Our press shop and assembly halls move dies, coils and machine frames between bays that have no rails.
We need a battery-driven, trackless heavy transfer trolley, led by an operator who walks beside it.

1. Volume: 60 a year.
2. Payload 20 t. A crane sets it down, with a blow worth 30 t. The load's centre of gravity lies within 150 mm of the deck's middle.
3. A flat deck of at least 4.5 x 1.9 m with nothing standing up from it, 650 mm above the floor to match our roller tables.
4. No more than 5.7 m long and 2.5 m wide over everything, for the bay doors.
5. Concrete floors: falls up to 1%, and any wheel position up to 30 mm out of plane with the rest. At least 40 mm of ground clearance on a flat floor.
6. Stepless speed up to 25 m/min. It must turn round, loaded, within a circle of 9 m.
7. It stops within 0.3 m of a stop command and holds on the slope without power. A stop button at each end.
8. Control by radio or by cable pendant, one at a time.
9. 4 km on one charge, out laden and back empty. Our chargers give 48 V and have SB175 plugs. No travel while charging. Battery ventilation to EN 62485-3.
10. The battery is changed with a pallet truck (forks 520 mm over all, 75 mm high when lowered), without a crane.
11. A dead trolley can be steered by hand and towed away, laden.
12. Empty mass at most 9 t, so that our 10 t crane can lift it with a spreader.
13. Dry halls with grinding dust.

## Design

**What the floor and the load ask**

The trolley comes to 7.9 t, so 27.9 t rolls, or 274 kN. I take rolling drag as 2% for polyurethane on concrete, to be confirmed. With a 1% fall, travel needs 274 x 0.03 = 8.2 kN. The hard structural case is 30 t set down 150 mm toward one end. The hard running case is a wheel position 30 mm out of plane.

**Standing on three points**

Four rigid corners would leave a drive wheel light on such a floor, because a frame stiff enough for 20 t won't twist 30 mm. Springs at every wheel would let the deck sink below the roller tables under load. So two drive wheels stand at the near end, 1,600 mm apart. The far end rests on a rocker with a swivel 650 mm to each side of its pin. Stops allow 1.5 degrees each way: 1,300 x tan 1.5° = 34 mm. Two die springs (144 N/mm, 28 mm compressed, 4 kN each) centre the rocker.

The price is stability. At mid-length the support triangle reaches only 400 mm to each side. The frame's own weight moves the tipping limit of a 20 t load to about 530 mm.

**Why the far wheels are steered by power**

About 76 kN rests on each swivel at 20 t. Free castors are the simple choice, but they must scrub round when travel reverses. A twin wheel with treads 125 mm wide resists with about 76 x 0.6 x 0.031 = 1.4 kN m. At a trail of 100 mm, two castors would ask for 28 kN on top of the 8.2 for travel, and the drives peak at 28 kN. They would stall.

The swivels therefore have no trail, and each has a servo. A single wheel 250 mm wide would need twice the torque, 2.8 kN m. Twins roll opposite ways and halve it. The servo gives 2.39 N m x 250 x 0.88 x 5 x 0.96 = 2.5 kN m rated, through a 20-tooth pinion on a slewing ring of 100 teeth. It turns 14 degrees a second. With the swivels at 77 degrees and the drive wheels running opposite ways, the trolley turns about the middle of its drive axle.

**Drive wheels**

A 350 mm wheel at 25 m/min turns at 22.7 rpm, and 66:1 brings the motor to 1,500 rpm. For travel, 2.2 kW a motor is enough: it gives 14 x 66 x 0.94 = 870 N m at the wheel. The pair pushes with 9.9 kN against the 8.2 needed. The 32 N m spring-applied brake acts through the same gear: 2,110 N m, within the reducer's 2,700.

The tightest turn asks for more. Laden and on a 1% fall it can take 20 kN m, or 20,000 N m / 1.6 m x 0.175 m / (66 x 0.94) = 35.3 N m at each motor, and a 2.2 kW motor peaks at about 26. So the motors are of 4 kW and give 40 N m for two minutes. The reducers can take that: 40 x 66 x 0.94 = 2,480 N m. The controllers hold each motor to 2.2 kW, and in such a turn they hold the drive wheels to 5 m/min, so the far end swings at about 25. A full circle then takes a minute. At 300 rpm and 50% efficiency the pair draws about 105 A, within the main fuse's 125.

The wheel sits between two spherical roller bearings 370 mm apart. An overhung wheel would load one bearing with more than the whole wheel load. With 30 t off centre a wheel carries about 126 kN, and the 100 mm shaft, less its keyway, sees about 63 kN x 185 mm / 86,800 mm³ = 134 MPa, far below the 550 at which quenched and tempered 42CrMo4 yields. Rolling at 20 t reverses about 96 MPa; fatigue at the keyway and press fit has yet to be worked out. The bearings align themselves, so welded pads with shims are accurate enough. The reducer hangs on the shaft, and a rubber-bushed eye takes its torque.

**Frame**

Two box girders of 25 mm S235 plate run the length. They are deep between the axles and arched over the rocker. Cross beams every 560 mm and stringers leave deck panels of at most 535 mm clear under 20 mm plate. The underside stays 100 mm above the floor at the belly.

The weakest girder section is the arch. With 30 t set down 150 mm toward the far end it bends with about 22.3 kN m. Counting a 500 mm strip of deck, its section modulus is 0.61 million mm³, so it sees 37 MPa of the 225 at which it yields. The rocker is the tighter piece. At 103 kN per swivel, the section 200 mm from the swivel's axis sees about 20.6 kN m / 122,000 mm³ = 170 MPa, hence S355. It is the first place for a strain gauge.

**How 60 a year are made**

Sixty frames don't carry press tools. Plates are laser- or flame-cut, a few are folded, and edge beams, skirt posts and rails are sawn from channel and angle. Snipes of 20 mm keep plate corners clear of crossing welds. Wheel cores and bearing housings are sand-cast steel, with stock on the machined faces. Treads are poured onto the cores. The slewing-ring seats in the fork plates are milled after welding, since welding would pull them out of flat. Motors, reducers, brakes, servos, slewing rings, bearings, cells and switchgear are bought.

**Battery and its bay**

24 sealed cells of 180 Ah hold 8.6 kWh. Over 4 km the mean drag is 3.5 kN, or 3.9 kWh. At 80% efficiency and with the controls added, that is about 5.3 kWh.

The tray lies on two lips 550 mm apart, with its underside at 85 mm, so the pallet truck's forks fit between and below. The lid's screws end about 8 mm under the frame, so the truck lifts only a few millimetres before it draws the tray out. Fifteen holes high in the end beam give 68 cm² of outlet, and slots in the door let air in.

**Cables and stopping**

The control box hangs behind the near doors. Motor cables run in separate lanes of acetal cleats under the cross beams. Battery, steering and far-end cables pass grommets in the frame. The stop chain has two channels through both buttons, the charging plug's switch and the radio or pendant. Opening either channel drops the contactor, brakes and drive enables. The pendant socket's cap feeds the radio, so only one station commands.

**Assembly and service**

The frame is welded upside down on its deck, painted and turned over. Drive units and rocker are built aside and lifted in from below, and the pin goes in from the far end. The swivels' wheels, slewing rings and steering gears come off with the rocker in place. Doors and skirts are screwed on last.

**Check against the brief**

- Volume: met; no piece needs a press tool.
- Payload and blow: met by calculation for shafts, girders and rocker, fatigue apart. The deck plate under a load's feet isn't shown; it must be worked out from footprints that the buyer has still to give. Tread life at about 90 kN on one drive wheel is to be tested.
- Deck: met, 5.0 x 2.2 m, flat, at 650 mm.
- Over all: met, 5.14 x 2.24 m over buttons and sockets.
- Floor: travel met, 34 mm, and 50 mm of clearance on the flat. With one swivel 30 mm out of plane the rocker leans 1.3 degrees, which sets the wheels of a twin 4.6 mm apart in height. One tread may then carry the swivel's whole 76 kN, and if it is the outer one, the rocker sees 76 kN x 300 mm / 122,000 mm³ = 187 MPa. The 30 t blow makes that 253, under the 335 at which S355 of 50 mm yields; the welds' fatigue must be calculated before release. Tread life there is to be tested. On a fully twisted floor the far skirt's corner keeps little over 10 mm.
- Speed and slope: met at 2% drag.
- Turning: the swept circle is 8.1 m, which fits. Turning that tightly when laden is met by calculation: rolling takes about 11 kN m, tread scrub up to 5 and a 1% fall up to 4, together 20 against the drives' 22.7. The rest covers a drag of up to 2.4%; drag and scrub are to be tested. A wider turn is easier.
- Stopping: about 0.11 m on the slope, before the rotors' inertia and the delays of relays and brakes; to be tested. To stay within 0.3 m, all delays, the radio's included, may take about 0.4 s. The brakes hold 24 kN against a slope pull of 2.7. Buttons at both ends: met.
- Radio or pendant: partly met, with a receiver and a socket on board; the receiver's hand transmitter and a pendant for the socket, each with a two-channel stop, aren't in the model yet and must be bought with every trolley.
- Range: met by calculation with new cells, which give 6.9 kWh at 80% discharge. Aged to 80% of capacity they give 5.5, too close to 5.3; drag to be tested, then larger cells or an earlier renewal chosen.
- Charger and interlock: met. Ventilation: 68 cm² / 28 = 2.4 m³/h, enough for 2.0 A of gassing current; to be confirmed with the chargers.
- Battery change: met, but tight, with 15 mm beside the forks on each side and 10 mm above them.
- Dead trolley: met. Bars in the girder ends take a sling, and the brakes latch open by hand from behind the side skirts. Steering by key takes 3.5 turns a degree, which is slow.
- Mass: met, 7.9 t. Two of the four lifting points could carry it at 4 t each, within their 5 t hoist rings.
- Dust: bearings and slewing rings are sealed and the control box has a gasket, but the steering's teeth run open; their wear is to be tested. The motors' and brakes' protection against dust must still be specified.

Person detection is missed: nothing on board detects people in the way. The operator must watch the path. Before release, both ends must get person detection that stands up to grinding dust and stops the trolley short of anyone in its path or in the far end's swing. The kind of sensor has to be worked out, as do its link to the stop chain and fields that cover the stopping distance and the swing, yet let the operator walk alongside. The model has none of this.

design.py (build123d, millimetres) builds the pieces and their assembly, and ends with product, the parts list, where each made piece names the folder of its shop programs. Its other words: bodies: what moves as one, the first standing still; joins: how the copies of a body hold; joints: a tree, each at 0 in the pose drawn; stops: copies that meet at the end of a range; couples: gears, screws, belts and cables; rolls: how it runs on the floor; springs: their two ends; order: each copy with the way it comes from, and how far; show: about six seconds of the product at work; along: threaded on before the wire is fixed; carries: the load of its use; yearly: how many are made in a year; spec: the ratings, loads, sizes and flows of such a product; drives: what moves each axis; tools: tool points with their payload; unit: two parts of one bought reducer or screw; harnesses: wires and cables with their ends, holds and runs, cut to length. Part 1 of 4:

FILE: design.py
"""Trackless battery transfer cart for 20 t: two driven wheels, and two power-steered twin-wheel swivels on a sprung levelling rocker."""
import math

from build123d import *


SIDES = (-1, 1)  # left, right; near, far
UP, DOWN, RIGHT, LEFT, FAR, NEAR = (0, 0, 1), (0, 0, -1), (1, 0, 0), (-1, 0, 0), (0, 1, 0), (0, -1, 0)
ON_BASE = (Align.CENTER, Align.CENTER, Align.MIN)
PITCH = {3: 0.5, 4: 0.7, 5: 0.8, 6: 1, 8: 1.25, 10: 1.5, 12: 1.75, 16: 2, 20: 2.5, 30: 3.5}  # ISO coarse threads
HEXAGON = {8: (13, 5.3), 10: (16, 6.4), 12: (18, 7.5), 16: (24, 10), 20: (30, 12.5)}  # ISO 4017: across flats, head
WASHER_M8, WASHER_M20 = (8.4, 16, 1.6), (21, 37, 3)  # ISO 7089
SPRING_WASHER_M8, TERMINAL_SCREW = (8, 18, 2), (8, 18)  # DIN 6908, captive on a screw to DIN 6900-5
NYLOC = {5: (8, 4.7, 6.2), 8: (13, 6.8, 9.2), 20: (30, 18, 24)}  # ISO 7040: across flats, hexagon, over all
LEAD_IN, SLIP, CENTRE_DEPTH = 1, 0.1, 8
FOAM_T, FOAM_FITTED = 6, 4

# ---- Body
LENGTH, WIDTH, HEIGHT, CLEARANCE = 5000, 2200, 650, 50
END_Y, SIDE_X = LENGTH / 2, WIDTH / 2
DECK_T, RIM_W = 20, 150
CHANNEL_H, CHANNEL_W, CHANNEL_T = 200, 90, 12  # rolled channel, with even walls and no root radii
TONGUE_H, TONGUE_SNIPE = 170, 15  # what reaches into the channel clears flanges of 14 and roots of R12
UNDER_DECK = HEIGHT - DECK_T
EDGE_Z = UNDER_DECK - CHANNEL_H
CORNER, CORNER_LEG, CORNER_T, CORNER_R = 85, 160, 8, 12
CORNER_LINE = [(0, -CORNER_LEG), (0, -CORNER), (-CORNER, 0), (-CORNER_LEG, 0)]
SIDE_BEAM_L, END_BEAM_L = LENGTH - 2 * CORNER_LEG, WIDTH - 2 * CORNER_LEG

# ---- Doors, skirts and their fittings
SKIRT_T, SKIRT_INSET, SEAM = 3, 100, 2
SKIRT_H = EDGE_Z - CLEARANCE
SKIRT_SCREW, SKIRT_HOLE = 8, 10
SCREW_LOW, SCREW_HIGH, SCREW_AT_SEAM, SCREW_AT_CORNER = 80, 385, 30, 140
DOOR_NOTCH, SIDE_NOTCH = (190, 70), (105, 100)
SIDE_SEAM_Y = 800  # three skirts a side
POST_W, POST_D, POST_T, RAIL_W, RAIL_T = 100, 50, 8, 50, 8  # posts and rails behind the skirts
END_RAIL_L = (END_BEAM_L - POST_W) / 2
SIDE_RAIL_L = (SIDE_BEAM_L - POST_W) / 2 - SIDE_SEAM_Y
MIDDLE_RAIL_L = 2 * SIDE_SEAM_Y - POST_W
END_RAIL_X, SIDE_RAIL_Y = (POST_W + END_RAIL_L) / 2, SIDE_SEAM_Y + (POST_W + SIDE_RAIL_L) / 2
FITTING_Z = 395
BUTTON_X, BUTTON_D, BUTTON_STROKE, PANEL_HOLE, FITTING_BACK = -97, 84, 6, 22.3, 45  # hole to IEC 60947-5-1
SOCKET_X, SOCKET_SIZE, SOCKET_PROUD, SOCKET_BACK, SOCKET_SCREWS = 108, (55, 26), 55, 25, 84  # SB175 housing
GAUGE_Y, GAUGE_Z, GAUGE_FACE, GAUGE_BODY, GAUGE_BACK, GAUGE_SCREWS = -2300, 305, (75, 110), (60, 80), 40, 96
PLUG_SWITCH = (0, -26, -SOCKET_BACK)  # behind the door
FAR_BUTTON_AT, LAMP_AT, AERIAL_AT, PENDANT_AT = (770, FITTING_Z), (770, 260), (880, 320), (1800, 322)  # far end and left side
VENT_SLOT, HANDLE_HOLE = (70, 8), 100
LABEL, LABELS, GAUGE_LABEL = (70, 22, 1), [(114, 447), (890, 394)], (0, 70)

# ---- Underframe
WHEELBASE, BAY = 2800, 560
DRIVE_Y, ROCKER_Y = -WHEELBASE / 2, WHEELBASE / 2
STATIONS = [k * BAY for k in range(-4, 5)]
DEEP_STATIONS, BULKHEAD_STATIONS = [-BAY, 0, BAY], [-BAY, BAY]
SHALLOW_STATIONS = [y for y in STATIONS if y not in DEEP_STATIONS]
PIVOT_STATIONS = [ROCKER_Y - BAY / 2, ROCKER_Y + BAY / 2]
CROSS_STATIONS = [y for y in STATIONS if y not in BULKHEAD_STATIONS + PIVOT_STATIONS]
GIRDER_X, GIRDER_W, GIRDER_T, FLANGE_W = 585, 210, 25, 240
CROSS_T, CROSS_FLANGE_W, SNIPE = 25, 150, 20
GIRDER_IN, GIRDER_OUT = GIRDER_X - GIRDER_W / 2, GIRDER_X + GIRDER_W / 2
FLANGE_IN, FLANGE_OUT = GIRDER_X - FLANGE_W / 2, GIRDER_X + FLANGE_W / 2
WEB_Z, BELLY_Z, BELLY_Y, BELLY_R = EDGE_Z + GIRDER_T, 125, 600, 50
BELLY_RUN = BELLY_Y + WEB_Z - BELLY_Z
CHEEK_Y, CHEEK_Z = STATIONS[-1] + CROSS_FLANGE_W / 2, 350
SADDLE_Z, BAY_CLEAR, COPE_R = 520, BAY - CROSS_T, 12
SADDLE_NEAR, SADDLE_FAR = ROCKER_Y - BAY_CLEAR / 2, ROCKER_Y + BAY_CLEAR / 2
BELLY_LINE = [(-CHEEK_Y, WEB_Z), (-BELLY_RUN, WEB_Z), (-BELLY_Y, BELLY_Z), (BELLY_Y, BELLY_Z), (BELLY_RUN, WEB_Z), (SADDLE_NEAR, WEB_Z)]
BAYS = [y + BAY / 2 for y in STATIONS[:-1]]
MANHOLE, MANHOLE_Z = (500, 220), 300
KNEE_X, KNEE_Z, KNEE_L = 130, 260, 260
TOW_BAR_D, TOW_AT = 36, (END_Y - 140, EDGE_Z - DOOR_NOTCH[1] / 2)
LIFTING_EYE, LIFTING_THREAD, LIFTING_DROP = (80, 50), 30, SIDE_NOTCH[1] / 2  # wide, thick; M30 for a swivel hoist ring of 5 t
TAIL_POST_X, TAIL_POST_H, TAIL_SCREWS_Z = GIRDER_IN + POST_W / 2, CHEEK_Z - CLEARANCE, (SCREW_LOW, 320)
TAIL_RAIL_L = END_BEAM_L / 2 - GIRDER_IN - POST_W
TAIL_RAIL_X = (END_BEAM_L - TAIL_RAIL_L) / 2

# ---- Wheels and drive axles; lengths along an axle count from the middle of the cart
WHEEL_D, CORE_D, DRIVE_W, IDLER_W, TRACK, TREAD_EDGE = 350, 290, 250, 125, 1600, 6
TREAD_COMPOUND = "hot-cast NDI polyurethane, 95 Shore A"
AXLE_Z, WHEEL_X = WHEEL_D / 2, TRACK / 2
HUB_D, RIM_D, DRIVE_DISH, IDLER_DISH, DISH_DRAFT, DISH_R = 160, 246, 50, 30, 5, 10
SEAT_D, JOURNAL_D, COLLAR_D, NECK_D, QUILL_D = 100, 90, 110, 75, 60
ROLLER_D, ROLLER_W, RACE_R, LOCATING_W = 160, 40, 73, 5  # bearing 22218 and rings FRB 5/160
SPACER_W, KM18, KM13 = 40, (90, 120, 16), (65, 85, 12)
WHEEL_IN, WHEEL_OUT = WHEEL_X - DRIVE_W / 2, WHEEL_X + DRIVE_W / 2
BEARING_X = (WHEEL_IN - SPACER_W - ROLLER_W / 2, WHEEL_OUT + SPACER_W + ROLLER_W / 2)
NUT_IN, NUT_OUT = BEARING_X[0] - ROLLER_W / 2 - SPACER_W, BEARING_X[1] + ROLLER_W / 2
REDUCER_X, QUILL_L = 330, 220
QUILL_IN, QUILL_OUT = REDUCER_X - QUILL_L / 2, REDUCER_X + QUILL_L / 2
THREAD_L, RELIEF_W, RELIEF_DEPTH, FINE_PITCH = 20, 5, 2, 2
SHAFT_IN, SHAFT_OUT, END_TAP = QUILL_IN + 6, NUT_OUT + THREAD_L, (20, 40)
SHAFT_RELIEFS = (NUT_IN - 2, NUT_OUT - 3)
SHAFT_STEPS = [  # diameter, from, to: h6 in the reducer, m6 in the bearings, s6 in the wheel
    (QUILL_D - 0.01, SHAFT_IN, QUILL_OUT), (NECK_D, QUILL_OUT, NUT_IN - THREAD_L), (JOURNAL_D, NUT_IN - THREAD_L, NUT_IN),
    (JOURNAL_D + 0.02, NUT_IN, WHEEL_IN - SPACER_W), (COLLAR_D, WHEEL_IN - SPACER_W, WHEEL_IN), (SEAT_D + 0.09, WHEEL_IN, WHEEL_OUT - 1),
    (JOURNAL_D + 0.02, WHEEL_OUT - 1, NUT_OUT), (JOURNAL_D, NUT_OUT, SHAFT_OUT)]
WHEEL_KEY, QUILL_KEY, MOTOR_KEY = (28, 16, 200, 10), (18, 11, 160, 7), (8, 7, 50, 4)  # DIN 6885: wide, high, long, deep in the shaft
KEY_PLAY = 0.4
END_WASHER, END_PILOT = (85, 22, 12), 4
HOUSING_D, HOUSING_W, HOUSING_H, FOOT_L, FOOT_T, CAST_DRAFT, CAST_R, CAST_STOCK = 220, 70, 225, 440, 42, 1, 8, 3
FOOT_BOLTS, FOOT_HOLE, FOOT_GRIP, FOOT_SEAT_X, FOOT_SEAT_R = (-192, -146, 146, 192), 22, 40, 126, 10
POCKET, POCKET_Y, HOUSING_WEB = (150, 68), 148, 28
HOUSING_TOOLING = [(x, POCKET_Y + s * 12) for x in (-50, 50) for s in SIDES]
COVER_D, COVER_T, COVER_SPIGOT, COVER_CIRCLE, COVER_SCREWS, COVER_TAP = 215, 12, 10, 188, 6, (10, 22)
COVER_HOLE, CAP_D, CAP_H, CAP_ROOM, COVER_RELIEF_D = 11, 160, 18, 10, 144
DRIVE_SEAL, IDLER_SEAL = (COLLAR_D, 130, 12), (85, 110, 12)  # DIN 3760
NIPPLE_D = 10  # M10 x 1
PAD_L, PAD_W, PAD_T, PAD_PLAY, FOOT_SHIM_T = BAY + CROSS_T, 130, 35, 0.8, 2
PAD_SEAT = EDGE_Z - AXLE_Z - HOUSING_H - FOOT_SHIM_T
EYE_Y, EYE_Z, EYE_W, LUG_W, LUG_T, LUG_HOLE = BAY / 2, 170, 52, 80, 12, 20.5
CLEVIS_W = EYE_W + 1
MOTOR_Y, MOTOR_FLANGE, MOTOR_SPIGOT, MOTOR_CIRCLE, MOTOR_SHAFT = 340, (250, 14), 180, 215, (28, 60)  # IEC B5 flange FF215
MOTOR_D, MOTOR_L, MOTOR_POSTS, MOTOR_POST_H, HALL_AT = 170, 280, (90, 130, 170), 125, (0, 122, 230)
BRAKE_D, BRAKE_L, BRAKE_CIRCLE, BRAKE_AT = 150, 66, 132, (0, 102, 45)
TERMINAL_SEAT, TERMINAL_BOX, TERMINAL_BOX_X, TERMINAL_WALL, TERMINAL_SCREWS, ENTRY_Z = 110, (90, 150, 42), 15, 3, 128, 19
ENTRY_X = TERMINAL_BOX_X + TERMINAL_BOX[0] / 2
LEVER_Z, LEVER_R, LEVER_BOSS, LEVER_SWING, RELEASE_ROD = 16, 90, 120, 10, (12, 480, 16)  # the rod: thread, long, screwed in
RELEASE_THREAD, PLUNGER_X = RELEASE_ROD[2] + 4, 98
LEVER_BOSS_D, ROD_FLATS, ROD_NECK_D, ROD_THREAD_L = 20, 17, 9.4, 12  # the neck is a thread relief to DIN 76
ROD_STEPS = [(RELEASE_ROD[0], 0, RELEASE_ROD[2]), (LEVER_BOSS_D, RELEASE_ROD[2], RELEASE_ROD[1])]
RATIO, OUTPUT_GEAR = 66, (200, 44)

# ---- Rocker and swivels
SWIVEL_X, TWIN_X, ROCK = 650, 100, 1.5  # the rocker follows 34 mm of unevenness between its swivels; tipped that far, the skirts still clear the floor
RING_SPLIT, RING_BORE, RING_H, RING_STEP, RING_SINK = 370, 260, 40, 8, 17
OUTER_CIRCLE, INNER_CIRCLE, RING_BOLTS, RING_TAP, PILOT_H, PILOT_PLAY = 430, 305, 12, (16, 30), 3, 0.2
FORK_D, FORK_T, KEY_HOLE, LEG_T, LEG_R, LEG_TOP, LEG_EYE = 480, 30, 25, 60, 80, 340, 75
TOOLING_D, PLATE_TOOLING, LEG_TOOLING = 6.6, [(i * 55, j * 55) for i in SIDES for j in SIDES], [(-85, 300), (85, 300), (0, 270)]  # holes that hold the blanks on the mill
ARM_Z, ARM_T, ARM_W, ARM_IN, ARM_SEAT_W = 430, 50, 360, 270, 80
RING_Z = ARM_Z + PILOT_H - RING_H - RING_STEP
FORK_Z = RING_Z + PILOT_H - FORK_T
TAPER, CONE_ABUTMENT = (70, 110, 25), 78  # bearing 32014 X; what bears on a cone's small face stays inside its cage
CUP_SEAT_D, CUP_DEPTH, CUP_SHOULDER_D = TAPER[1] - 0.05, 40, 98  # P7, as the cups turn with the wheel
CONE_GAP, CONE_SPACER_LAND = IDLER_W - 2 * CUP_DEPTH, 28
CONE_IN, CONE_OUT = TWIN_X - CONE_GAP / 2 - TAPER[2], TWIN_X + CONE_GAP / 2 + TAPER[2]
END_SPACER_W = CONE_IN - LEG_T / 2
AXLE_NUT = CONE_OUT + END_SPACER_W
AXLE_NECK, AXLE_END = AXLE_NUT - 4, AXLE_NUT + 17
AXLE_STEPS = [  # g6 in the bearings, s6 in the leg, against a collar
    (KM13[0], -AXLE_END, -AXLE_NECK), (TAPER[0] - 0.02, -AXLE_NECK, -CONE_IN), (IDLER_SEAL[0], -CONE_IN, -LEG_T / 2),
    (LEG_EYE + 0.07, -LEG_T / 2, LEG_T / 2 - 2), (TAPER[0] - 0.02, LEG_T / 2 - 2, AXLE_NECK), (KM13[0], AXLE_NECK, AXLE_END)]
PIVOT_Z, PIN_D, TUBE_D, TUBE_L = 350, 90, 150, 450
BUSH_D, BUSH_L, BUSH_FLANGE, BUSH_BORE = 110, 90, (140, 8), PIN_D + 0.1  # pressing closes the bore to the pin's size
PIVOT_SHIM = (BUSH_D + 0.3, BUSH_FLANGE[0], 3)  # 0 to 6 behind each bush's flange, to the gap between the bosses as welded
BUSH_SEAT = TUBE_L / 2 + PIVOT_SHIM[2]
ARM_TOP = ARM_Z + ARM_T
ROCKER_T, ROCKER_LINE = 25, [(120, 230), (400, 385), (450, ARM_Z + 10), (600, ARM_Z + 10), (600, ARM_TOP + 15), (450, ARM_TOP + 20), (300, ARM_TOP + 40)]
BOSS_D, BOSS_FLANGE_D, BOSS_IN, BOSS_OUT, WELD_PLAY = 170, 200, BUSH_SEAT + BUSH_FLANGE[1] + 0.5, 300, 0.5
PIN_STEPS, PULLER_TAP = [(PIN_D - 0.25, -BOSS_OUT - 3, BOSS_OUT + 30)], (16, 30)
KEEPER, KEEPER_SLOT, KEEPER_DEPTH, KEEPER_SCREWS, KEEPER_TAP = (110, 44, 12), 12.5, 12, [(-32, 55), (32, 55)], (12, 24)
BOSS_STEPS = [(BOSS_FLANGE_D, BOSS_IN, BAY_CLEAR / 2), (BOSS_D, BAY_CLEAR / 2, BOSS_OUT)]
BOSS_BORES = [(PIN_D + 0.3, BOSS_IN, BOSS_OUT)]  # both bosses are welded in on one mandrel; the play outlasts the pull of the welds
TUBE_STEPS = [(TUBE_D, -TUBE_L / 2, -ARM_W / 2), (TUBE_D + 10, -ARM_W / 2, ARM_W / 2), (TUBE_D, ARM_W / 2, TUBE_L / 2)]
STOP, STOP_Y = (70, 50, 25), 115
STOP_X = (SADDLE_Z - STOP[2] - PIVOT_Z - (ARM_TOP - PIVOT_Z) / math.cos(math.radians(ROCK))) / math.tan(math.radians(ROCK)) - STOP[0] / 2
SPRING = (25, 50, UNDER_DECK - ARM_TOP)  # ISO 10243, inside each girder: 4 kN as fitted, 1.8 and 6.2 kN at a stop, which shifts 1.6 kN between the drive wheels
SPRING_SEAT, SPRING_HOLE = (52, 90, 12), 64

# ---- Steering
MODULE, RING_TEETH, PINION_TEETH, PRESSURE_ANGLE, BACKLASH = 5, 100, 20, 20, 0.2
PINION_REACH, PINION_D = MODULE * (RING_TEETH + PINION_TEETH) / 2, MODULE * (PINION_TEETH + 2)
PINION_W, PINION_WASHER, PINION_TAP = 44, (17.5, 56, 15), (16, 30)
SPLINES, PINION_BORE, SPLINE_D, SPLINE_W = 8, 42, 48, 8  # ISO 14, centred on the bore; 40 MPa on the flanks at the rated torque, 80 at the peak
PINION_X = SWIVEL_X - PINION_REACH
PINION_Z = RING_Z + (RING_H - PINION_W) / 2
PINION_BORES = [(PINION_BORE, 0, PINION_W)]
STEER_NOSE, STEER_PILOT, STEER_FLANGE, STEER_BOLTS, STEER_HOLE, STEER_JOURNAL = (100, 45), (140, 8), (160, 180, 18), (70, 150), 13.5, 55
STEER_SLOT = PINION_D + 4  # the gear motor leaves its seat through it, with its pinion on
STEER_RATIO, STEER_INPUT, STEER_MOTOR, STEER_SOCKET = 250, (0, 85, 85), (80, 150), (0, 60, 100)
STEER_ROTOR, STEER_MAGNETS, STEER_BEVELS, HAND_HEXAGON = 14, (40, 20, 90), (24, 70), (10, 12)
CRANK_Z, CRANK_HOLE = ARM_TOP + STEER_INPUT[2], 50  # a socket key 1 m long reaches each rotor's hexagon from the far end

# ---- Battery, behind the far end's middle door
BATTERY_X, BATTERY_Y, CELL, COLUMNS, ROWS = -58, 2195, (198, 83, 280), 4, 6  # four-plate cell to IEC 60254-2, with M10 poles
LINK_PITCH, BAR_W, BAR_T, BAR_HOLE, POLE_H, LUG_GAP = CELL[1], 22, 3, 9, 20, 2
POLE_X = (CELL[0] - LINK_PITCH) / 2
TRAY_Z, TRAY_T, TRAY_R, HEADROOM = 85, 5, 5, 44  # a pallet truck goes under the tray and draws it out
TRAY_L, TRAY_W, TRAY_H = COLUMNS * CELL[0] + 2, ROWS * CELL[1] + 2 * TRAY_R, TRAY_T + CELL[2] + HEADROOM
CELL_Z = TRAY_Z + TRAY_T
POLE_Z, PACKER_Z = CELL_Z + CELL[2] + POLE_H, CELL_Z + (CELL[2] + TRAY_R) / 2
TRAY_OUT = TRAY_W / 2 + TRAY_T
TRAY_LINE = [(-TRAY_OUT, TRAY_H), (-TRAY_OUT, 0), (TRAY_OUT, 0), (TRAY_OUT, TRAY_H)]
CLAMP_BAR, CLAMP_X, CLAMP_TAP = (TRAY_W, HEADROOM - FOAM_FITTED, 20), (-326, -128, 128, 326), (8, 24)  # one over each column of cells
TRAY_LID_T, TRAY_LID_Y, TRAY_LID_TAP, TRAY_TIE_Y = 5, 190, (6, 18), 75
BEARER, BEARER_X, BEARER_NOSE = (560, 50, 12), 362, 20
BEARER_Y = BATTERY_Y - TRAY_OUT + BEARER[0] / 2
BEARER_BOLT_Y = BEARER[0] / 2 - BEARER_NOSE
RUNNER_T, RUNNER_R, RUNNER_LIP, RUNNER_TOP = 12, 20, 205, TRAY_Z - BEARER[2]
RUNNER_LINE = [(GIRDER_IN - RUNNER_LIP, RUNNER_TOP - RUNNER_T), (GIRDER_IN, RUNNER_TOP - RUNNER_T), (GIRDER_IN, EDGE_Z)]
RUNNER_TAPS = [(BEARER_X + s * BATTERY_X, -s * BEARER_BOLT_Y) for s in SIDES]  # one serves the left runner, one the right
SWITCH_X, SWITCH_Y, SWITCH_T, STAY_Y, STAY_TOP = 410, 2290, 5, 1970, 315  # in the lane to the right of the tray
ISOLATOR_Z, ISOLATOR_SCREWS, ISOLATOR_ENTRIES, ISOLATOR_BACK, BATTERY_PLUG_Z = 165, (70, 116), 44, 20, 285
BEAM_VENTS = [(68, END_BEAM_L / 2 + k * 60) for k in range(-7, 8)]  # 68 cm2 at the top of the battery bay, to EN 62485-3
BEAM_HOLES = (24, BEAM_VENTS + [(CRANK_Z - EDGE_Z - CHANNEL_H / 2, END_BEAM_L / 2 + s * PINION_X) for s in SIDES])  # and two for the steering's key
WEB_VENTS = (65, [(s * PINION_X, 572) for s in SIDES])  # the key passes these too

# ---- Control box; places on its plate are x and height above the floor
BOX_W, BOX_D, BOX_Z, BOX_T, BOX_R, BOX_BACK = 1440, 200, 90, 3, 3, -1950
BOX_FRONT = BOX_BACK - BOX_D
BOX_LINE = [(BOX_T - BOX_D, BOX_Z), (0, BOX_Z), (0, EDGE_Z), (BOX_T - BOX_D, EDGE_Z)]
PLATE, PLATE_Z, WINDOW, LID = (1390, 246, 10), 238, (1396, 252), (BOX_W, 288, 3)
PANEL_Y = BOX_BACK - BOX_T - PLATE[2]
LID_SPACER = (5.3, 8, FOAM_FITTED)
LID_STUDS = [(x, PLATE_Z + s * 136) for x in (-690, -414, -138, 138, 414, 690) for s in SIDES]
PLATE_SCREWS = [(x, z) for x in (-502, 502) for z in (130, 300)]
HANGER, HANGER_X, HANGER_BOLTS = (70, 250, 15), 670, (250, 335)
TERMINAL_H, PLUS_Z, MINUS_Z, LINK_Z, UNIT_FOOT = 70, 150, 195, 210, 4
CONTROLLER_X, CONTROLLER_Z, PHASE_PITCH, PHASE_Z, CONTROLLER_H, PLUG_Z, COMMAND_X = 230, 215, 40, 280, 55, 238, 55
MINUS_POSTS, FUSE_X, FUSE_PITCH, SWITCH_LINK = (345, 385), 545, 70, 65
STEER_FUSE_X, STEER_FUSE_Z, STEER_OUTLET = (-348, 450), 200, 48
CONTACTOR_X = FUSE_X + SWITCH_LINK
CONTACTOR_Z = (PLUS_Z + LINK_Z) / 2
COIL_X, SMALL_H, SMALL_PLUG, POST_THREAD = 33, 45, 45, 15
AERIAL_SOCKET = (-30, -40, SMALL_H + 10)  # SMA
CONTROL_FUSE_AT, PRECHARGE_AT, RECEIVER_AT, CONVERTER_AT = (612, 300), (612, 262), (-430, 220), (-570, 220)
UNITS = {  # places on the plate; pitch of the fixing holes, across and upright
    "Controller": ([(s * CONTROLLER_X, CONTROLLER_Z) for s in SIDES], (166, 160)),
    "Main fuse": ([(FUSE_X, LINK_Z + FUSE_PITCH / 2)], (0, 116)),
    "Steering fuse": ([(x, STEER_FUSE_Z) for x in STEER_FUSE_X], (0, 148)),
    "Contactor": ([(CONTACTOR_X, CONTACTOR_Z)], (0, 108)),
    "Terminal block": ([(sum(MINUS_POSTS) / 2, MINUS_Z)], (0, 46)),
    "Control fuse": ([CONTROL_FUSE_AT], (64, 0)),
    "Precharge resistor": ([PRECHARGE_AT], (64, 0)),
    "Receiver": ([RECEIVER_AT], (90, 150)),
    "Converter": ([CONVERTER_AT], (80, 150))}
POSTS = {  # terminal posts, about each unit's middle
    "Controller": [(-PHASE_PITCH, PLUS_Z - CONTROLLER_Z), (PHASE_PITCH, MINUS_Z - CONTROLLER_Z), *[(k * PHASE_PITCH, PHASE_Z - CONTROLLER_Z) for k in (-1, 0, 1)]],
    "Main fuse": [(0, s * FUSE_PITCH / 2) for s in SIDES],
    "Steering fuse": [(0, z - STEER_FUSE_Z) for z in (PLUS_Z, MINUS_Z)],
    "Terminal block": [(x - sum(MINUS_POSTS) / 2, 0) for x in MINUS_POSTS],
    "Contactor": [(0, z - CONTACTOR_Z) for z in (PLUS_Z, LINK_Z)]}
BOARD, BOARD_Z, BOARD_STAND = (270, 100, 1.6), 264, 10
BOARD_SCREWS = [(x, y) for x in (-130, 0, 130) for y in (-45, 45)]
HEADER_Y = 30
COMMANDS, STATION_STOP = ("FWD", "REV", "LEFT", "RIGHT", "START"), ("STOP_A2", "STOP_A3", "STOP_B2", "STOP_B3")
BOARD_HEADERS = {  # reference, place, nets from pin 1 on
    "supply": ("J1", (-118, HEADER_Y), ("24V_IN", "GND")),
    "radio": ("J2", (-102, -HEADER_Y), ("RADIO_ON", "GND", *STATION_STOP, *COMMANDS, "PACE_1")),
    "left drive": ("J3", (-65, HEADER_Y), ("LOGIC", "GND", "ENABLE", "SPEED_L", "DIR_L", "READY_L", "PULSE_L")),
    "far stop": ("J4", (-36, HEADER_Y), ("STOP_A1", "STOP_A2", "STOP_B1", "STOP_B2")),
    "near stop": ("J5", (4, HEADER_Y), ("HOME_R", "STOP_A1", "GND", "STOP_B1")),
    "left brake": ("J6", (22, HEADER_Y), ("BRAKE_L_FEED", "CHAIN", "BRAKE_L", "HOME_L")),
    "right brake": ("J7", (40, HEADER_Y), ("BRAKE_R_FEED", "HOME_L", "BRAKE_R", "HOME_R")),
    "right drive": ("J8", (64, HEADER_Y), ("LOGIC", "GND", "ENABLE", "SPEED_R", "DIR_R", "READY_R", "PULSE_R")),
    "contactor": ("J9", (117, HEADER_Y), ("COIL_FEED", "COIL", "MAIN_OFF", "LOGIC")),
    "left steering": ("J11", (-96, HEADER_Y), ("LOGIC", "GND", "ENABLE", "BUS_A", "BUS_B")),
    "right steering": ("J12", (93, HEADER_Y), ("LOGIC", "GND", "ENABLE", "BUS_A", "BUS_B")),
    "lamp": ("J13", (-16, HEADER_Y), ("LAMP_FEED", "LAMP")),
    "pendant": ("J14", (-102, -10), ("STATION", "GND", *STATION_STOP, *COMMANDS, "PACE_2")),
    "pendant cap": ("J15", (-108, 1), ("STATION", "RADIO_ON"))}
TIE_BAR, TIE_Z, TIE_STAND, TIE_SCREWS = (1280, 12, 4), 335, 8, (-630, -230, 230, 630)

# ---- Cable ways
CABLE_Z, BATTERY_D, PHASE_D, LOOM_D, SIGNAL_D = 400, 11.8, 8.8, 7, 6.2
CHARGE_LANES, STEER_EXITS = (MINUS_POSTS[0], 460), (-330, 330)
PHASE_LANES = [s * CONTROLLER_X + k * PHASE_PITCH for s in SIDES for k in (-1, 0, 1)]  # U, V, W from left to right on both controllers
HALL_LANES, BRAKE_LANES = (-130, 130), (-40, 40)
STEER_LANES, OUTER_LANES, LANE_Z = (-200, 200), (850, 790), 580  # through the cross webs; through the outriggers
BIG_GLAND, SMALL_GLAND, GLAND_PLAY, END_GLANDS_Y, END_GLAND_Z = 20, 12, 0.5, (BOX_BACK - 125, BOX_BACK - 60), 390
GROMMET_D = 25
CLEAT, CLEAT_Y, CLEAT_SCREWS = (926, EDGE_Z - CABLE_Z, 20), -55, (-450, -160, 160, 450)
CLEAT_STATIONS = [DRIVE_Y - BAY / 2, DRIVE_Y + BAY / 2]


# ======== Shared features

def place(origin, x=RIGHT, z=UP):
    return Plane(origin, x_dir=x, z_dir=z).location


def across(x, y, z=0, side=1):
    """A plate that stands across the cart."""
    return place((x, y, z), (side, 0, 0), (0, -side, 0))


def along(x, y=0, z=0, side=1):
    """A plate that stands along the cart."""
    return place((x, y, z), (0, side, 0), (side, 0, 0))


def circle_of(d, count, start=0):
    angles = [math.radians(start + k * 360 / count) for k in range(count)]
    return [(d / 2 * math.cos(a), d / 2 * math.sin(a)) for a in angles]


def grid_of(width, height):
    return sorted({(i * width / 2, j * height / 2) for i in SIDES for j in SIDES})


def both_halves(points):
    return points + [(-x, y) for x, y in reversed(points)]


def plate(outline, thickness, holes=()):
    """A cut plate about z = 0; holes: (diameter, places)."""
    with BuildPart() as part:
        with BuildSketch():
            with BuildLine():
                Polyline(outline, close=True)
            make_face()
            for d, spots in holes:
                with Locations(*spots):
                    Circle(d / 2, mode=Mode.SUBTRACT)
        extrude(amount=thickness / 2, both=True)
    return part.part


def strip(length, width, thickness, holes=(), snipe=0):
    """A rectangular plate about the origin; sniped corners clear the fillet welds."""
    with BuildPart() as part:
        with BuildSketch() as outline:
            Rectangle(length, width)
            if snipe:
                chamfer(outline.vertices(), snipe)
            for d, spots in holes:
                with Locations(*spots):
                    Circle(d / 2, mode=Mode.SUBTRACT)
        extrude(amount=thickness / 2, both=True)
    return part.part


def turns_of(line):
    """The angle at each corner of a line, positive to the left."""
    headings = [math.degrees(math.atan2(b[1] - a[1], b[0] - a[0])) for a, b in zip(line, line[1:])]
    return [(b - a + 180) % 360 - 180 for a, b in zip(headings, headings[1:])]


def round_bends(sketch, line, thickness, radius):
    """Rounds a sketch's corners where a folded plate, lying left of the line, follows it."""
    for corner, turn in zip(line[1:], turns_of(line)):
        sketch = sketch.fillet_2d(radius + thickness * (turn > 0), [sketch.vertices().sort_by_distance(corner)[0]])
    return sketch


def folded_section(line, thickness, radius):
    """The section of a folded plate that lies left of the line."""
    normals = [(Vector(b) - Vector(a)).normalized().rotate(Axis.Z, 90) for a, b in zip(line, line[1:])]
    pairs = zip([normals[0], *normals], [*normals, normals[-1]])
    back = [tuple(Vector(p) + (m + n) * thickness / (1 + m.dot(n)))[:2] for p, (m, n) in zip(line, pairs)][::-1]
    section = Face(Wire.make_polygon(line + back))
    return round_bends(round_bends(section, line, thickness, radius), back, thickness, radius)


def shaft_line(steps):
    """The outline (diameter, z) of a stepped shaft, with a lead-in on every edge."""
    line = []
    for k, (d, start, end) in enumerate(steps):
        before, after = steps[k - 1][0] if k else 0, steps[k + 1][0] if k + 1 < len(steps) else 0
        line += [(d - 2 * LEAD_IN, start), (d, start + LEAD_IN)] if d > before + 2 * LEAD_IN else [(d, start)]
        line += [(d, end - LEAD_IN), (d - 2 * LEAD_IN, end)] if d > after + 2 * LEAD_IN else [(d, end)]
    return line


def bore_line(steps):
    """The outline (diameter, z) of a stepped bore, with a lead-in at both mouths."""
    line = [(d, z) for d, start, end in steps for z in (start, end)]
    (d0, z0), (d1, z1) = line[0], line[-1]
    return [(d0 + 2 * LEAD_IN, z0), (d0, z0 + LEAD_IN), *line[1:-1], (d1, z1 - LEAD_IN), (d1 + 2 * LEAD_IN, z1)]


def turned(steps, bores=()):
    """A turned body about z; steps and bores: (diameter, from, to)."""
    inside = bore_line(bores) if bores else [(0, steps[0][1]), (0, steps[-1][2])]
    with BuildPart() as part:
        with BuildSketch(Plane.XZ):
            Polygon(*[(d / 2, z) for d, z in shaft_line(steps) + inside[::-1]], align=None)
        revolve(axis=Axis.Z)
    return part.part


def centred(steps):
    """A long turned body, with a 60 degree centre hole in its +z end."""
    with BuildPart() as part:
        add(turned(steps))
        with Locations((0, 0, steps[-1][2] - CENTRE_DEPTH)):
            Cone(0, CENTRE_DEPTH * math.tan(math.radians(30)), CENTRE_DEPTH, align=ON_BASE, mode=Mode.SUBTRACT)
    return part.part


def ring(bore, outside, width, start=0):
    with BuildPart() as part:
        with BuildSketch(Plane.XY.offset(start)):
            Circle(outside / 2)
            if bore:
                Circle(bore / 2, mode=Mode.SUBTRACT)
        extrude(amount=width)
    return part.part


def tapped_hole(d, depth):
    """A blind thread that goes down from z = 0, drilled three pitches deeper."""
    with BuildPart() as part:
        add(ring(0, d, depth, -depth))
        add(ring(0, d - PITCH[d], 3 * PITCH[d], -depth - 3 * PITCH[d]))
    return part.part


def key(size):
    """A round-ended key that lies along z and rises along x from the floor of its keyway."""
    width, height, length, _ = size
    with BuildPart() as part:
        with BuildSketch(Plane.YZ):
            SlotOverall(length, width, rotation=90)
        extrude(amount=height)
    return part.part


def key_floor(d, size):
    return d / 2 - size[3]


def key_top(d, size):
    return key_floor(d, size) + size[1] + KEY_PLAY


def spline_line(root, tip, width):
    """The corners of a straight-sided spline's ribs, the first on +x."""
    low, high = (math.sqrt(d ** 2 - width ** 2) / 2 for d in (root, tip))
    rib = [Vector(low, -width / 2), Vector(high, -width / 2), Vector(high, width / 2), Vector(low, width / 2)]
    return [tuple(corner.rotate(Axis.Z, k * 360 / SPLINES))[:2] for k in range(SPLINES) for corner in rib]


def gear(teeth, width, root_radius=0):
    """Involute spur teeth, the first on +x; each flank is an arc through three points of the involute."""
    pitch = MODULE * teeth / 2
    base, root, tip = pitch * math.cos(math.radians(PRESSURE_ANGLE)), pitch - 1.25 * MODULE, pitch + MODULE

    def unrolled(r):
        angle = math.acos(min(base / r, 1))
        return math.tan(angle) - angle

    def flank(k, side, r):
        angle = 2 * math.pi * k / teeth + side * ((math.pi * MODULE / 2 - BACKLASH) / (2 * pitch) + unrolled(pitch) - unrolled(r))
        return r * math.cos(angle), r * math.sin(angle)

    with BuildPart() as part:
        with BuildSketch() as outline:
            with BuildLine():
                for k in range(teeth):
                    for s in SIDES:
                        ThreePointArc(*[flank(k, s, r) for r in (max(base, root), pitch, tip)])
                        if base > root:
                            Line(flank(k, s, root), flank(k, s, base))
                    Line(flank(k, -1, tip), flank(k, 1, tip))
                    Line(flank(k, 1, root), flank(k + 1, -1, root))
            make_face()
            if root_radius:
                fillet(outline.vertices().filter_by(lambda v: math.hypot(v.X, v.Y) < root + SLIP), root_radius)
        extrude(amount=width)
    return part.part


def channel(width, depth, wall, length, holes=(), hole=SKIRT_SCREW):
    """A channel along z with its back on y = 0, and holes in its back."""
    with BuildPart() as part:
        with BuildSketch():
            Rectangle(width, depth, align=(Align.CENTER, Align.MIN))
            with Locations((0, wall)):
                Rectangle(width - 2 * wall, depth, align=(Align.CENTER, Align.MIN), mode=Mode.SUBTRACT)
        extrude(amount=length)
        for x, z in holes:
            with Locations(across(x, 0, z)):
                Hole(hole / 2, wall)
    return part.part


def tongue(edge):
    """The end of a plate that reaches into an edge beam, from below; its shoulders bear on the channel's toes."""
    toe, back, low = edge - CHANNEL_W, edge - CHANNEL_T, EDGE_Z + (CHANNEL_H - TONGUE_H) / 2
    high = low + TONGUE_H
    return [(toe, EDGE_Z), (toe, low), (back - TONGUE_SNIPE, low), (back, low + TONGUE_SNIPE),
            (back, high - TONGUE_SNIPE), (back - TONGUE_SNIPE, high), (toe, high), (toe, UNDER_DECK)]


def rail(length):
    """An angle along x with one skirt screw in the middle."""
    with BuildPart() as part:
        with BuildSketch(Plane.YZ):
            Rectangle(RAIL_W, RAIL_T, align=Align.MIN)
            Rectangle(RAIL_T, RAIL_W, align=Align.MIN)
        extrude(amount=length / 2, both=True)
        with Locations(across(0, 0, SCREW_LOW - CLEARANCE)):
            Hole(SKIRT_SCREW / 2, RAIL_T)
    return part.part


def skirt(start, end, screws, *notches, holes=(), window=None, vents=()):
    """A yellow panel."""
    with BuildPart() as part:
        with BuildSketch() as outline:
            with Locations((start, CLEARANCE)):
                Rectangle(end - start, SKIRT_H, align=Align.MIN)
            for x, size in notches:
                with Locations((x, EDGE_Z)):
                    Rectangle(*size, align=(Align.CENTER, Align.MAX), mode=Mode.SUBTRACT)
            fillet(outline.vertices(), 2)
            with Locations(*screws):
                Circle(SKIRT_HOLE / 2, mode=Mode.SUBTRACT)
            for d, spots in holes:
                with Locations(*spots):
                    Circle(d / 2, mode=Mode.SUBTRACT)
            if window:
                with Locations(window[0]):
                    RectangleRounded(window[1][0] + 1, window[1][1] + 1, 1.5, mode=Mode.SUBTRACT)
            if vents:
                with Locations(*vents):
                    SlotOverall(*VENT_SLOT, mode=Mode.SUBTRACT)
        extrude(amount=SKIRT_T / 2, both=True)
    return part.part


def panel_screws(first, middle, last, first_high=SCREW_HIGH):
    return [(first, SCREW_LOW), (first, first_high), (middle, SCREW_LOW), (last, SCREW_LOW), (last, SCREW_HIGH)]


DOOR_SCREWS = panel_screws(SCREW_AT_SEAM, END_RAIL_X, SIDE_X - SCREW_AT_CORNER)
SIDE_SCREWS = panel_screws(SIDE_SEAM_Y + SCREW_AT_SEAM, SIDE_RAIL_Y, END_Y - SCREW_AT_CORNER)
MIDDLE_SCREWS = panel_screws(SCREW_AT_SEAM - SIDE_SEAM_Y, 0, SIDE_SEAM_Y - SCREW_AT_SEAM)
TAIL_SCREWS = panel_screws(TAIL_POST_X + SCREW_AT_SEAM, TAIL_RAIL_X, SIDE_X - SCREW_AT_CORNER, TAIL_SCREWS_Z[1])
BATTERY_DOOR_SCREWS = [(s * (TAIL_POST_X - SCREW_AT_SEAM), z) for s in SIDES for z in TAIL_SCREWS_Z]
COVER_SPOTS = circle_of(COVER_CIRCLE, COVER_SCREWS, 30)
OUTER_SPOTS, INNER_SPOTS = circle_of(OUTER_CIRCLE, RING_BOLTS), circle_of(INNER_CIRCLE, RING_BOLTS, 15)
KEY_SPOTS, STEER_SPOTS = circle_of(INNER_CIRCLE, 2, 45), grid_of(*STEER_BOLTS)
ARM_STEER_SPOTS, GUIDE_X = [(x - PINION_REACH, y) for x, y in STEER_SPOTS], GIRDER_X - SWIVEL_X
ISOLATOR_SPOTS = [(SWITCH_X + x, ISOLATOR_Z + z) for x, z in grid_of(*ISOLATOR_SCREWS)]
MOTOR_SPOTS, BRAKE_SPOTS = circle_of(MOTOR_CIRCLE, 4, 45), circle_of(BRAKE_CIRCLE, 3, 30)
UNIT_SPOTS = [(x + dx, z + dz) for spots, pitch in UNITS.values() for x, z in spots for dx, dz in grid_of(*pitch)]
BOARD_SPOTS = [(x, BOARD_Z + y) for x, y in BOARD_SCREWS]
HANGER_SPOTS = [(s * HANGER_X, z) for s in SIDES for z in HANGER_BOLTS]
PLUS_SPOTS = sorted([*[s * CONTROLLER_X - PHASE_PITCH for s in SIDES], *STEER_FUSE_X, CONTACTOR_X])
MINUS_SPOTS = sorted([*[s * CONTROLLER_X + PHASE_PITCH for s in SIDES], *STEER_FUSE_X, *MINUS_POSTS])
STEER_HOLES = (GROMMET_D, [(x, LANE_Z) for x in STEER_LANES])


# ======== Deck and edge

def make_deck_plate():
    return strip(WIDTH - 2 * RIM_W, LENGTH - 2 * RIM_W, DECK_T)


def make_side_rim():
    return strip(RIM_W, LENGTH - 2 * RIM_W, DECK_T)


def make_end_rim():
    with BuildPart() as part:
        with BuildSketch() as outline:
            Rectangle(WIDTH, RIM_W, align=(Align.CENTER, Align.MIN))
            chamfer(outline.vertices().group_by(Axis.Y)[0], CORNER)
            fillet(outline.vertices().filter_by_position(Axis.Y, -1, CORNER + 1), CORNER_R + CORNER_T)
        extrude(amount=DECK_T / 2, both=True)
    return part.part


def make_side_beam():
    return channel(CHANNEL_H, CHANNEL_W, CHANNEL_T, SIDE_BEAM_L)


def make_end_beam():
    return channel(CHANNEL_H, CHANNEL_W, CHANNEL_T, END_BEAM_L)


def make_vented_beam():
    """Lets the charging gas out at the far end, and the steering's key in"""
    return channel(CHANNEL_H, CHANNEL_W, CHANNEL_T, END_BEAM_L, BEAM_HOLES[1], BEAM_HOLES[0])


def make_corner_post():
    with BuildPart() as part:
        with BuildSketch(Plane.XY.offset(CLEARANCE)):
            add(folded_section(CORNER_LINE, CORNER_T, CORNER_R))
        extrude(amount=UNDER_DECK - CLEARANCE)
        for z in (SCREW_LOW, SCREW_HIGH):
            with Locations(across(-SCREW_AT_CORNER, 0, z, -1), along(0, -SCREW_AT_CORNER, z)):
                Hole(SKIRT_SCREW / 2, CORNER_T)
    return part.part


def make_skirt_post():
    return channel(POST_W, POST_D, POST_T, SKIRT_H, [(s * SCREW_AT_SEAM, z - CLEARANCE) for s in SIDES for z in (SCREW_LOW, SCREW_HIGH)])


def make_tail_post():
    """Beside the battery's door"""
    return channel(POST_W, POST_D, POST_T, TAIL_POST_H, [(s * SCREW_AT_SEAM, z - CLEARANCE) for s in SIDES for z in TAIL_SCREWS_Z])


def make_lifting_eye():
    """Stands in a side notch, flush with the beam. The rigger's hoist ring screws in, and holds a spreader's sling 60 clear of the edge"""
    width, thickness = LIFTING_EYE
    with BuildPart() as part:
        with BuildSketch():
            Circle(width / 2)
            Rectangle(width, LIFTING_DROP, align=(Align.CENTER, Align.MIN))
            Circle(LIFTING_THREAD / 2, mode=Mode.SUBTRACT)
        extrude(amount=thickness / 2, both=True)
    return part.part


def make_lifting_rib():
    """Fills the side beam's channel over a lifting eye, and takes the hoist ring's moment"""
    return plate(both_halves([(CHANNEL_H / 2 - CHANNEL_T - TONGUE_SNIPE, CHANNEL_T), (CHANNEL_H / 2 - CHANNEL_T, CHANNEL_T + TONGUE_SNIPE),
                              (CHANNEL_H / 2 - CHANNEL_T, CHANNEL_W)]), CROSS_T)


def make_tail_rail():
    return rail(TAIL_RAIL_L)


def make_end_rail():
    return rail(END_RAIL_L)


def make_side_rail():
    return rail(SIDE_RAIL_L)


def make_middle_rail():
    return rail(MIDDLE_RAIL_L)


# ======== Doors and skirts

def door(**cutouts):
    return skirt(SEAM / 2, SIDE_X - SKIRT_INSET, DOOR_SCREWS, (GIRDER_X, DOOR_NOTCH), **cutouts)


def make_button_door():
    return door(holes=[(PANEL_HOLE, [(-BUTTON_X, FITTING_Z)])])


def make_tail_door(**cutouts):
    """At the far end"""
    return skirt(TAIL_POST_X + SEAM / 2, SIDE_X - SKIRT_INSET, TAIL_SCREWS, (GIRDER_X, DOOR_NOTCH), **cutouts)


def make_lamp_door():
    """At the far end"""
    return make_tail_door(holes=[(PANEL_HOLE, [FAR_BUTTON_AT, LAMP_AT, AERIAL_AT])])


def make_battery_door():
    """At the far end, with air inlets and the opening for the isolator's handle"""
    half = TAIL_POST_X - SEAM / 2
    return skirt(-half, half, BATTERY_DOOR_SCREWS, *[(s * GIRDER_X, DOOR_NOTCH) for s in SIDES], holes=[(HANDLE_HOLE, [(SWITCH_X, ISOLATOR_Z)])],
                 vents=[(k * 100, z) for k in range(-2, 3) for z in (140, 165, 190)])


def make_socket_door():
    return door(holes=[(5.5, [(SOCKET_X + s * SOCKET_SCREWS / 2, FITTING_Z) for s in SIDES])], window=((SOCKET_X, FITTING_Z), SOCKET_SIZE))


def make_side_skirt(**cutouts):
    return skirt(SIDE_SEAM_Y + SEAM / 2, END_Y - SKIRT_INSET, SIDE_SCREWS, (WHEELBASE / 2, SIDE_NOTCH), **cutouts)


def make_gauge_skirt():
    return make_side_skirt(holes=[(5.5, [(-GAUGE_Y, GAUGE_Z + s * GAUGE_SCREWS / 2) for s in SIDES])], window=((-GAUGE_Y, GAUGE_Z), GAUGE_BODY))


def make_pendant_skirt():
    """On the left side"""
    return make_side_skirt(holes=[(PANEL_HOLE, [PENDANT_AT])])


def make_middle_skirt():
    return skirt(SEAM / 2 - SIDE_SEAM_Y, SIDE_SEAM_Y - SEAM / 2, MIDDLE_SCREWS)


def make_name_plate():
    with BuildPart() as part:
        with BuildSketch():
            RectangleRounded(*LABEL[:2], 2)
        extrude(amount=LABEL[2])
    return part.part


# ======== Girders and cross beams

def make_girder_web():
    """Fish-bellied between the axles and arched over the rocker; each end reaches into the end beam and hangs below it as a towing cheek."""
    end = [(CHEEK_Y, WEB_Z), (CHEEK_Y, CHEEK_Z), (END_Y, CHEEK_Z), (END_Y, EDGE_Z), *tongue(END_Y)]
    saddle = [(SADDLE_NEAR, SADDLE_Z + GIRDER_T), (SADDLE_FAR, SADDLE_Z + GIRDER_T), (SADDLE_FAR, WEB_Z)]
    outline = Face(Wire.make_polygon(BELLY_LINE[1:] + saddle + both_halves(end)))
    with BuildPart() as part:
        extrude(round_bends(outline, BELLY_LINE[::-1], GIRDER_T, BELLY_R), amount=GIRDER_T / 2, both=True)
        with Locations(*saddle[:2]):  # cope holes round off the arch's corners
            Hole(COPE_R)
        with Locations(*both_halves([TOW_AT])):
            Hole((TOW_BAR_D + WELD_PLAY) / 2)
    return part.part


def make_tow_bar():
    """Welded through both cheeks of a girder. A round sling of 3 t goes in at the door's notch, round the bar and out again, and is shackled outside."""
    return ring(0, TOW_BAR_D, GIRDER_W, -GIRDER_W / 2)


def make_girder_flange():
    with BuildPart() as part:
        extrude(folded_section(BELLY_LINE[::-1], GIRDER_T, BELLY_R), amount=FLANGE_W / 2, both=True)
    return part.part


def make_saddle_flange():
    return strip(FLANGE_W, BAY_CLEAR, GIRDER_T, [(SPRING_HOLE, [(0, 0)])])

def make_spring_seat():
    """Centres a rocker spring under the deck."""
    return ring(*SPRING_SEAT)


def make_tail_flange():
    return strip(FLANGE_W, CHEEK_Y - SADDLE_FAR, GIRDER_T)


def make_girder_rib():
    return strip(GIRDER_W - 2 * GIRDER_T, UNDER_DECK - WEB_Z, CROSS_T, snipe=SNIPE)


def make_belly_rib():
    return strip(GIRDER_W - 2 * GIRDER_T, UNDER_DECK - BELLY_Z, CROSS_T, snipe=SNIPE)


WEB_TOP = [(GIRDER_IN, UNDER_DECK - SNIPE), (GIRDER_IN - SNIPE, UNDER_DECK)]


def make_cross_web():
    return plate(both_halves([(GIRDER_IN - SNIPE, WEB_Z), (GIRDER_IN, WEB_Z + SNIPE), *WEB_TOP]), CROSS_T, [STEER_HOLES, WEB_VENTS])


def make_cross_flange():
    return strip(2 * FLANGE_IN, CROSS_FLANGE_W, GIRDER_T, [(8, [(x, CLEAT_Y) for x in CLEAT_SCREWS])])


def make_bulkhead():
    outline = both_halves([(GIRDER_IN - SNIPE, BELLY_Z), (GIRDER_IN, BELLY_Z + SNIPE), *WEB_TOP])
    with BuildPart() as part:
        add(plate(outline, CROSS_T, [STEER_HOLES]))
        with BuildSketch(), Locations((0, MANHOLE_Z)):
            SlotOverall(*MANHOLE)
        extrude(amount=CROSS_T, both=True, mode=Mode.SUBTRACT)
    return part.part


def make_pivot_beam():
    outline = both_halves([(150, PIVOT_Z - 140), (FLANGE_IN, EDGE_Z), (FLANGE_IN, WEB_Z), (GIRDER_IN, WEB_Z + SNIPE), *WEB_TOP])
    return plate(outline, CROSS_T, [STEER_HOLES, (BOSS_D + WELD_PLAY, [(0, PIVOT_Z)]), (CRANK_HOLE, [(s * PINION_X, CRANK_Z) for s in SIDES])])


def make_pivot_knee():
    """Backs a pivot beam against the rocker's lengthwise thrust."""
    return plate([(0, KNEE_Z), (2 * SNIPE, KNEE_Z), (KNEE_L, WEB_Z), (BAY_CLEAR - SNIPE, WEB_Z), (BAY_CLEAR, WEB_Z + SNIPE), (BAY_CLEAR, UNDER_DECK - SNIPE),
                  (BAY_CLEAR - SNIPE, UNDER_DECK), (SNIPE, UNDER_DECK), (0, UNDER_DECK - SNIPE)], CROSS_T)


def make_pivot_boss():
    with BuildPart() as part:
        add(turned(BOSS_STEPS, BOSS_BORES))
        thread = tapped_hole(*KEEPER_TAP)
        with Locations(*[(x, y, BOSS_OUT) for x, y in KEEPER_SCREWS]):
            add(thread, mode=Mode.SUBTRACT)
    return part.part


def outrigger(heel):
    """From the girder into the side beam's channel."""
    return plate([*heel, *tongue(SIDE_X), (GIRDER_OUT + SNIPE, UNDER_DECK), (GIRDER_OUT, UNDER_DECK - SNIPE)], CROSS_T,
                 [(GROMMET_D, [(x, LANE_Z) for x in OUTER_LANES])])


def make_outrigger():
    return outrigger([(GIRDER_OUT, WEB_Z + SNIPE), (GIRDER_OUT + SNIPE + GIRDER_T, EDGE_Z)])


def make_gusset():
    return outrigger([(GIRDER_OUT, BELLY_Z + SNIPE), (FLANGE_OUT + SNIPE, BELLY_Z + SNIPE)])


def make_stringer():
    return strip(BAY_CLEAR, UNDER_DECK - WEB_Z, CROSS_T, snipe=SNIPE)


def make_pad_web():
    return strip(BAY_CLEAR, CHANNEL_H, CROSS_T, snipe=SNIPE)


def make_drive_pad():
    """Milled before it is welded in on a jig; the shoulders of its seat back the housing against a blow."""
    with BuildPart() as part:
        Box(PAD_L, PAD_W, PAD_T, align=ON_BASE)
        with Locations((0, 0, PAD_SEAT)):
            Box(FOOT_L + PAD_PLAY, PAD_W, PAD_T, align=ON_BASE, mode=Mode.SUBTRACT)
        with Locations(*[(x, 0, PAD_SEAT) for x in FOOT_BOLTS]):
            Hole(20 / 2)
    return part.part


def make_foot_shim():
    """Its thickness is picked to level the shaft on the welded pads; the self-aligning bearings take what tilt is left."""
    return strip(FOOT_L - 2, HOUSING_W, FOOT_SHIM_T, [(FOOT_HOLE, [(x, 0) for x in FOOT_BOLTS])])


def make_torque_lug():
    with BuildPart() as part:
        with BuildSketch():
            Circle(LUG_W / 2)
            Rectangle(LUG_W, EDGE_Z - AXLE_Z - EYE_Z, align=(Align.CENTER, Align.MIN))
            Circle(LUG_HOLE / 2, mode=Mode.SUBTRACT)
        extrude(amount=LUG_T / 2, both=True)
    return part.part


def make_rocker_stop():
    return strip(*STOP)


def make_box_hanger():
    return strip(*HANGER, [(10, [(0, z - EDGE_Z + HANGER[1] / 2) for z in HANGER_BOLTS])])


# ======== Wheels and drive axles

def dish(depth):
    """The cast recess in a wheel's side, between hub and rim; it goes down from z = 0."""
    with BuildPart() as part:
        with BuildSketch(Plane.XZ) as section:
            with Locations(((HUB_D + RIM_D) / 4, 0)):
                Trapezoid((RIM_D - HUB_D) / 2, depth, 90 - DISH_DRAFT, rotation=180, align=(Align.CENTER, Align.MIN))
            fillet(section.vertices().group_by(Axis.Y)[0], DISH_R)
        revolve(axis=Axis.Z)
    return part.part


def wheel_core(width, depth, bores):
    recess = dish(depth)
    with BuildPart() as part:
        add(turned([(CORE_D, -width / 2, width / 2)], bores))
        with Locations(*[place((0, 0, s * width / 2), z=(0, 0, s)) for s in SIDES]):
            add(recess, mode=Mode.SUBTRACT)
    return part.part


def tread(width):
    """Polyurethane of 95 Shore A, poured onto the core."""
    with BuildPart() as part:
        Cylinder(WHEEL_D / 2, width - 2 * LEAD_IN)
        fillet(part.edges().filter_by(GeomType.CIRCLE), TREAD_EDGE)
        Hole(CORE_D / 2)
    return part.part


def make_drive_core():
    with BuildPart() as part:
        add(wheel_core(DRIVE_W, DRIVE_DISH, [(SEAT_D, -DRIVE_W / 2, DRIVE_W / 2)]))
        Box(key_top(SEAT_D, WHEEL_KEY), WHEEL_KEY[0], DRIVE_W, align=(Align.MIN, Align.CENTER, Align.CENTER), mode=Mode.SUBTRACT)
    return part.part


def make_drive_tread():
    return tread(DRIVE_W)


IDLER_BORES = [(CUP_SEAT_D, -IDLER_W / 2, -CONE_GAP / 2), (CUP_SHOULDER_D, -CONE_GAP / 2, CONE_GAP / 2), (CUP_SEAT_D, CONE_GAP / 2, IDLER_W / 2)]


def make_idler_core():
    return wheel_core(IDLER_W, IDLER_DISH, IDLER_BORES)


def make_idler_tread():
    return tread(IDLER_W)


def make_drive_shaft():
    with BuildPart() as part:
        add(centred(SHAFT_STEPS))
        for z in SHAFT_RELIEFS:
            add(ring(JOURNAL_D - 2 * RELIEF_DEPTH, COLLAR_D, RELIEF_W, z), mode=Mode.SUBTRACT)
        add(Pos(key_floor(SEAT_D, WHEEL_KEY), 0, WHEEL_X) * key(WHEEL_KEY), mode=Mode.SUBTRACT)
        add(Pos(key_floor(QUILL_D, QUILL_KEY), 0, REDUCER_X) * key(QUILL_KEY), mode=Mode.SUBTRACT)
        add(place((0, 0, SHAFT_IN), z=DOWN) * tapped_hole(*END_TAP), mode=Mode.SUBTRACT)
    return part.part


def make_shaft_spacer():
    return turned([(COLLAR_D, 0, SPACER_W)], [(JOURNAL_D + SLIP, 0, SPACER_W)])


END_WASHER_STEPS = [(QUILL_D - SLIP, -END_PILOT, 0), (END_WASHER[0], 0, END_WASHER[2])]
END_WASHER_BORES = [(END_WASHER[1], -END_PILOT, END_WASHER[2])]


def make_end_washer():
    """Centred in the reducer's hollow shaft, which it holds against the shoulder; its bolt gets 80 N m and threadlocker."""
    return turned(END_WASHER_STEPS, END_WASHER_BORES)


def housing_casting(stock):
    """Ring, pocketed pedestal and foot, with draft from the middle and stock on faces, foot and bore."""
    with BuildPart() as part:
        with BuildSketch() as outline:
            Circle(HOUSING_D / 2)
            Rectangle(HOUSING_D, HOUSING_H, align=(Align.CENTER, Align.MIN))
            with Locations((0, HOUSING_H - FOOT_T)):
                Rectangle(FOOT_L + 2 * stock, FOOT_T + stock, align=(Align.CENTER, Align.MIN))
            fillet([outline.vertices().sort_by_distance((s * HOUSING_D / 2, HOUSING_H - FOOT_T))[0] for s in SIDES], CAST_R)
            Circle(ROLLER_D / 2 - stock - 2, mode=Mode.SUBTRACT)
        extrude(amount=HOUSING_W / 2 + stock, both=True, taper=CAST_DRAFT)
        for s in SIDES:
            with BuildSketch(Plane.XY.offset(s * (HOUSING_W / 2 + stock))), Locations((0, POCKET_Y)):
                RectangleRounded(*POCKET, 20)
            extrude(amount=s * ((HOUSING_WEB - HOUSING_W) / 2 - stock), taper=DISH_DRAFT, mode=Mode.SUBTRACT)
            fillet(part.faces().filter_by(Plane.XY).sort_by_distance((0, POCKET_Y, s * HOUSING_WEB / 2))[0].edges(), CAST_R)
    return part.part
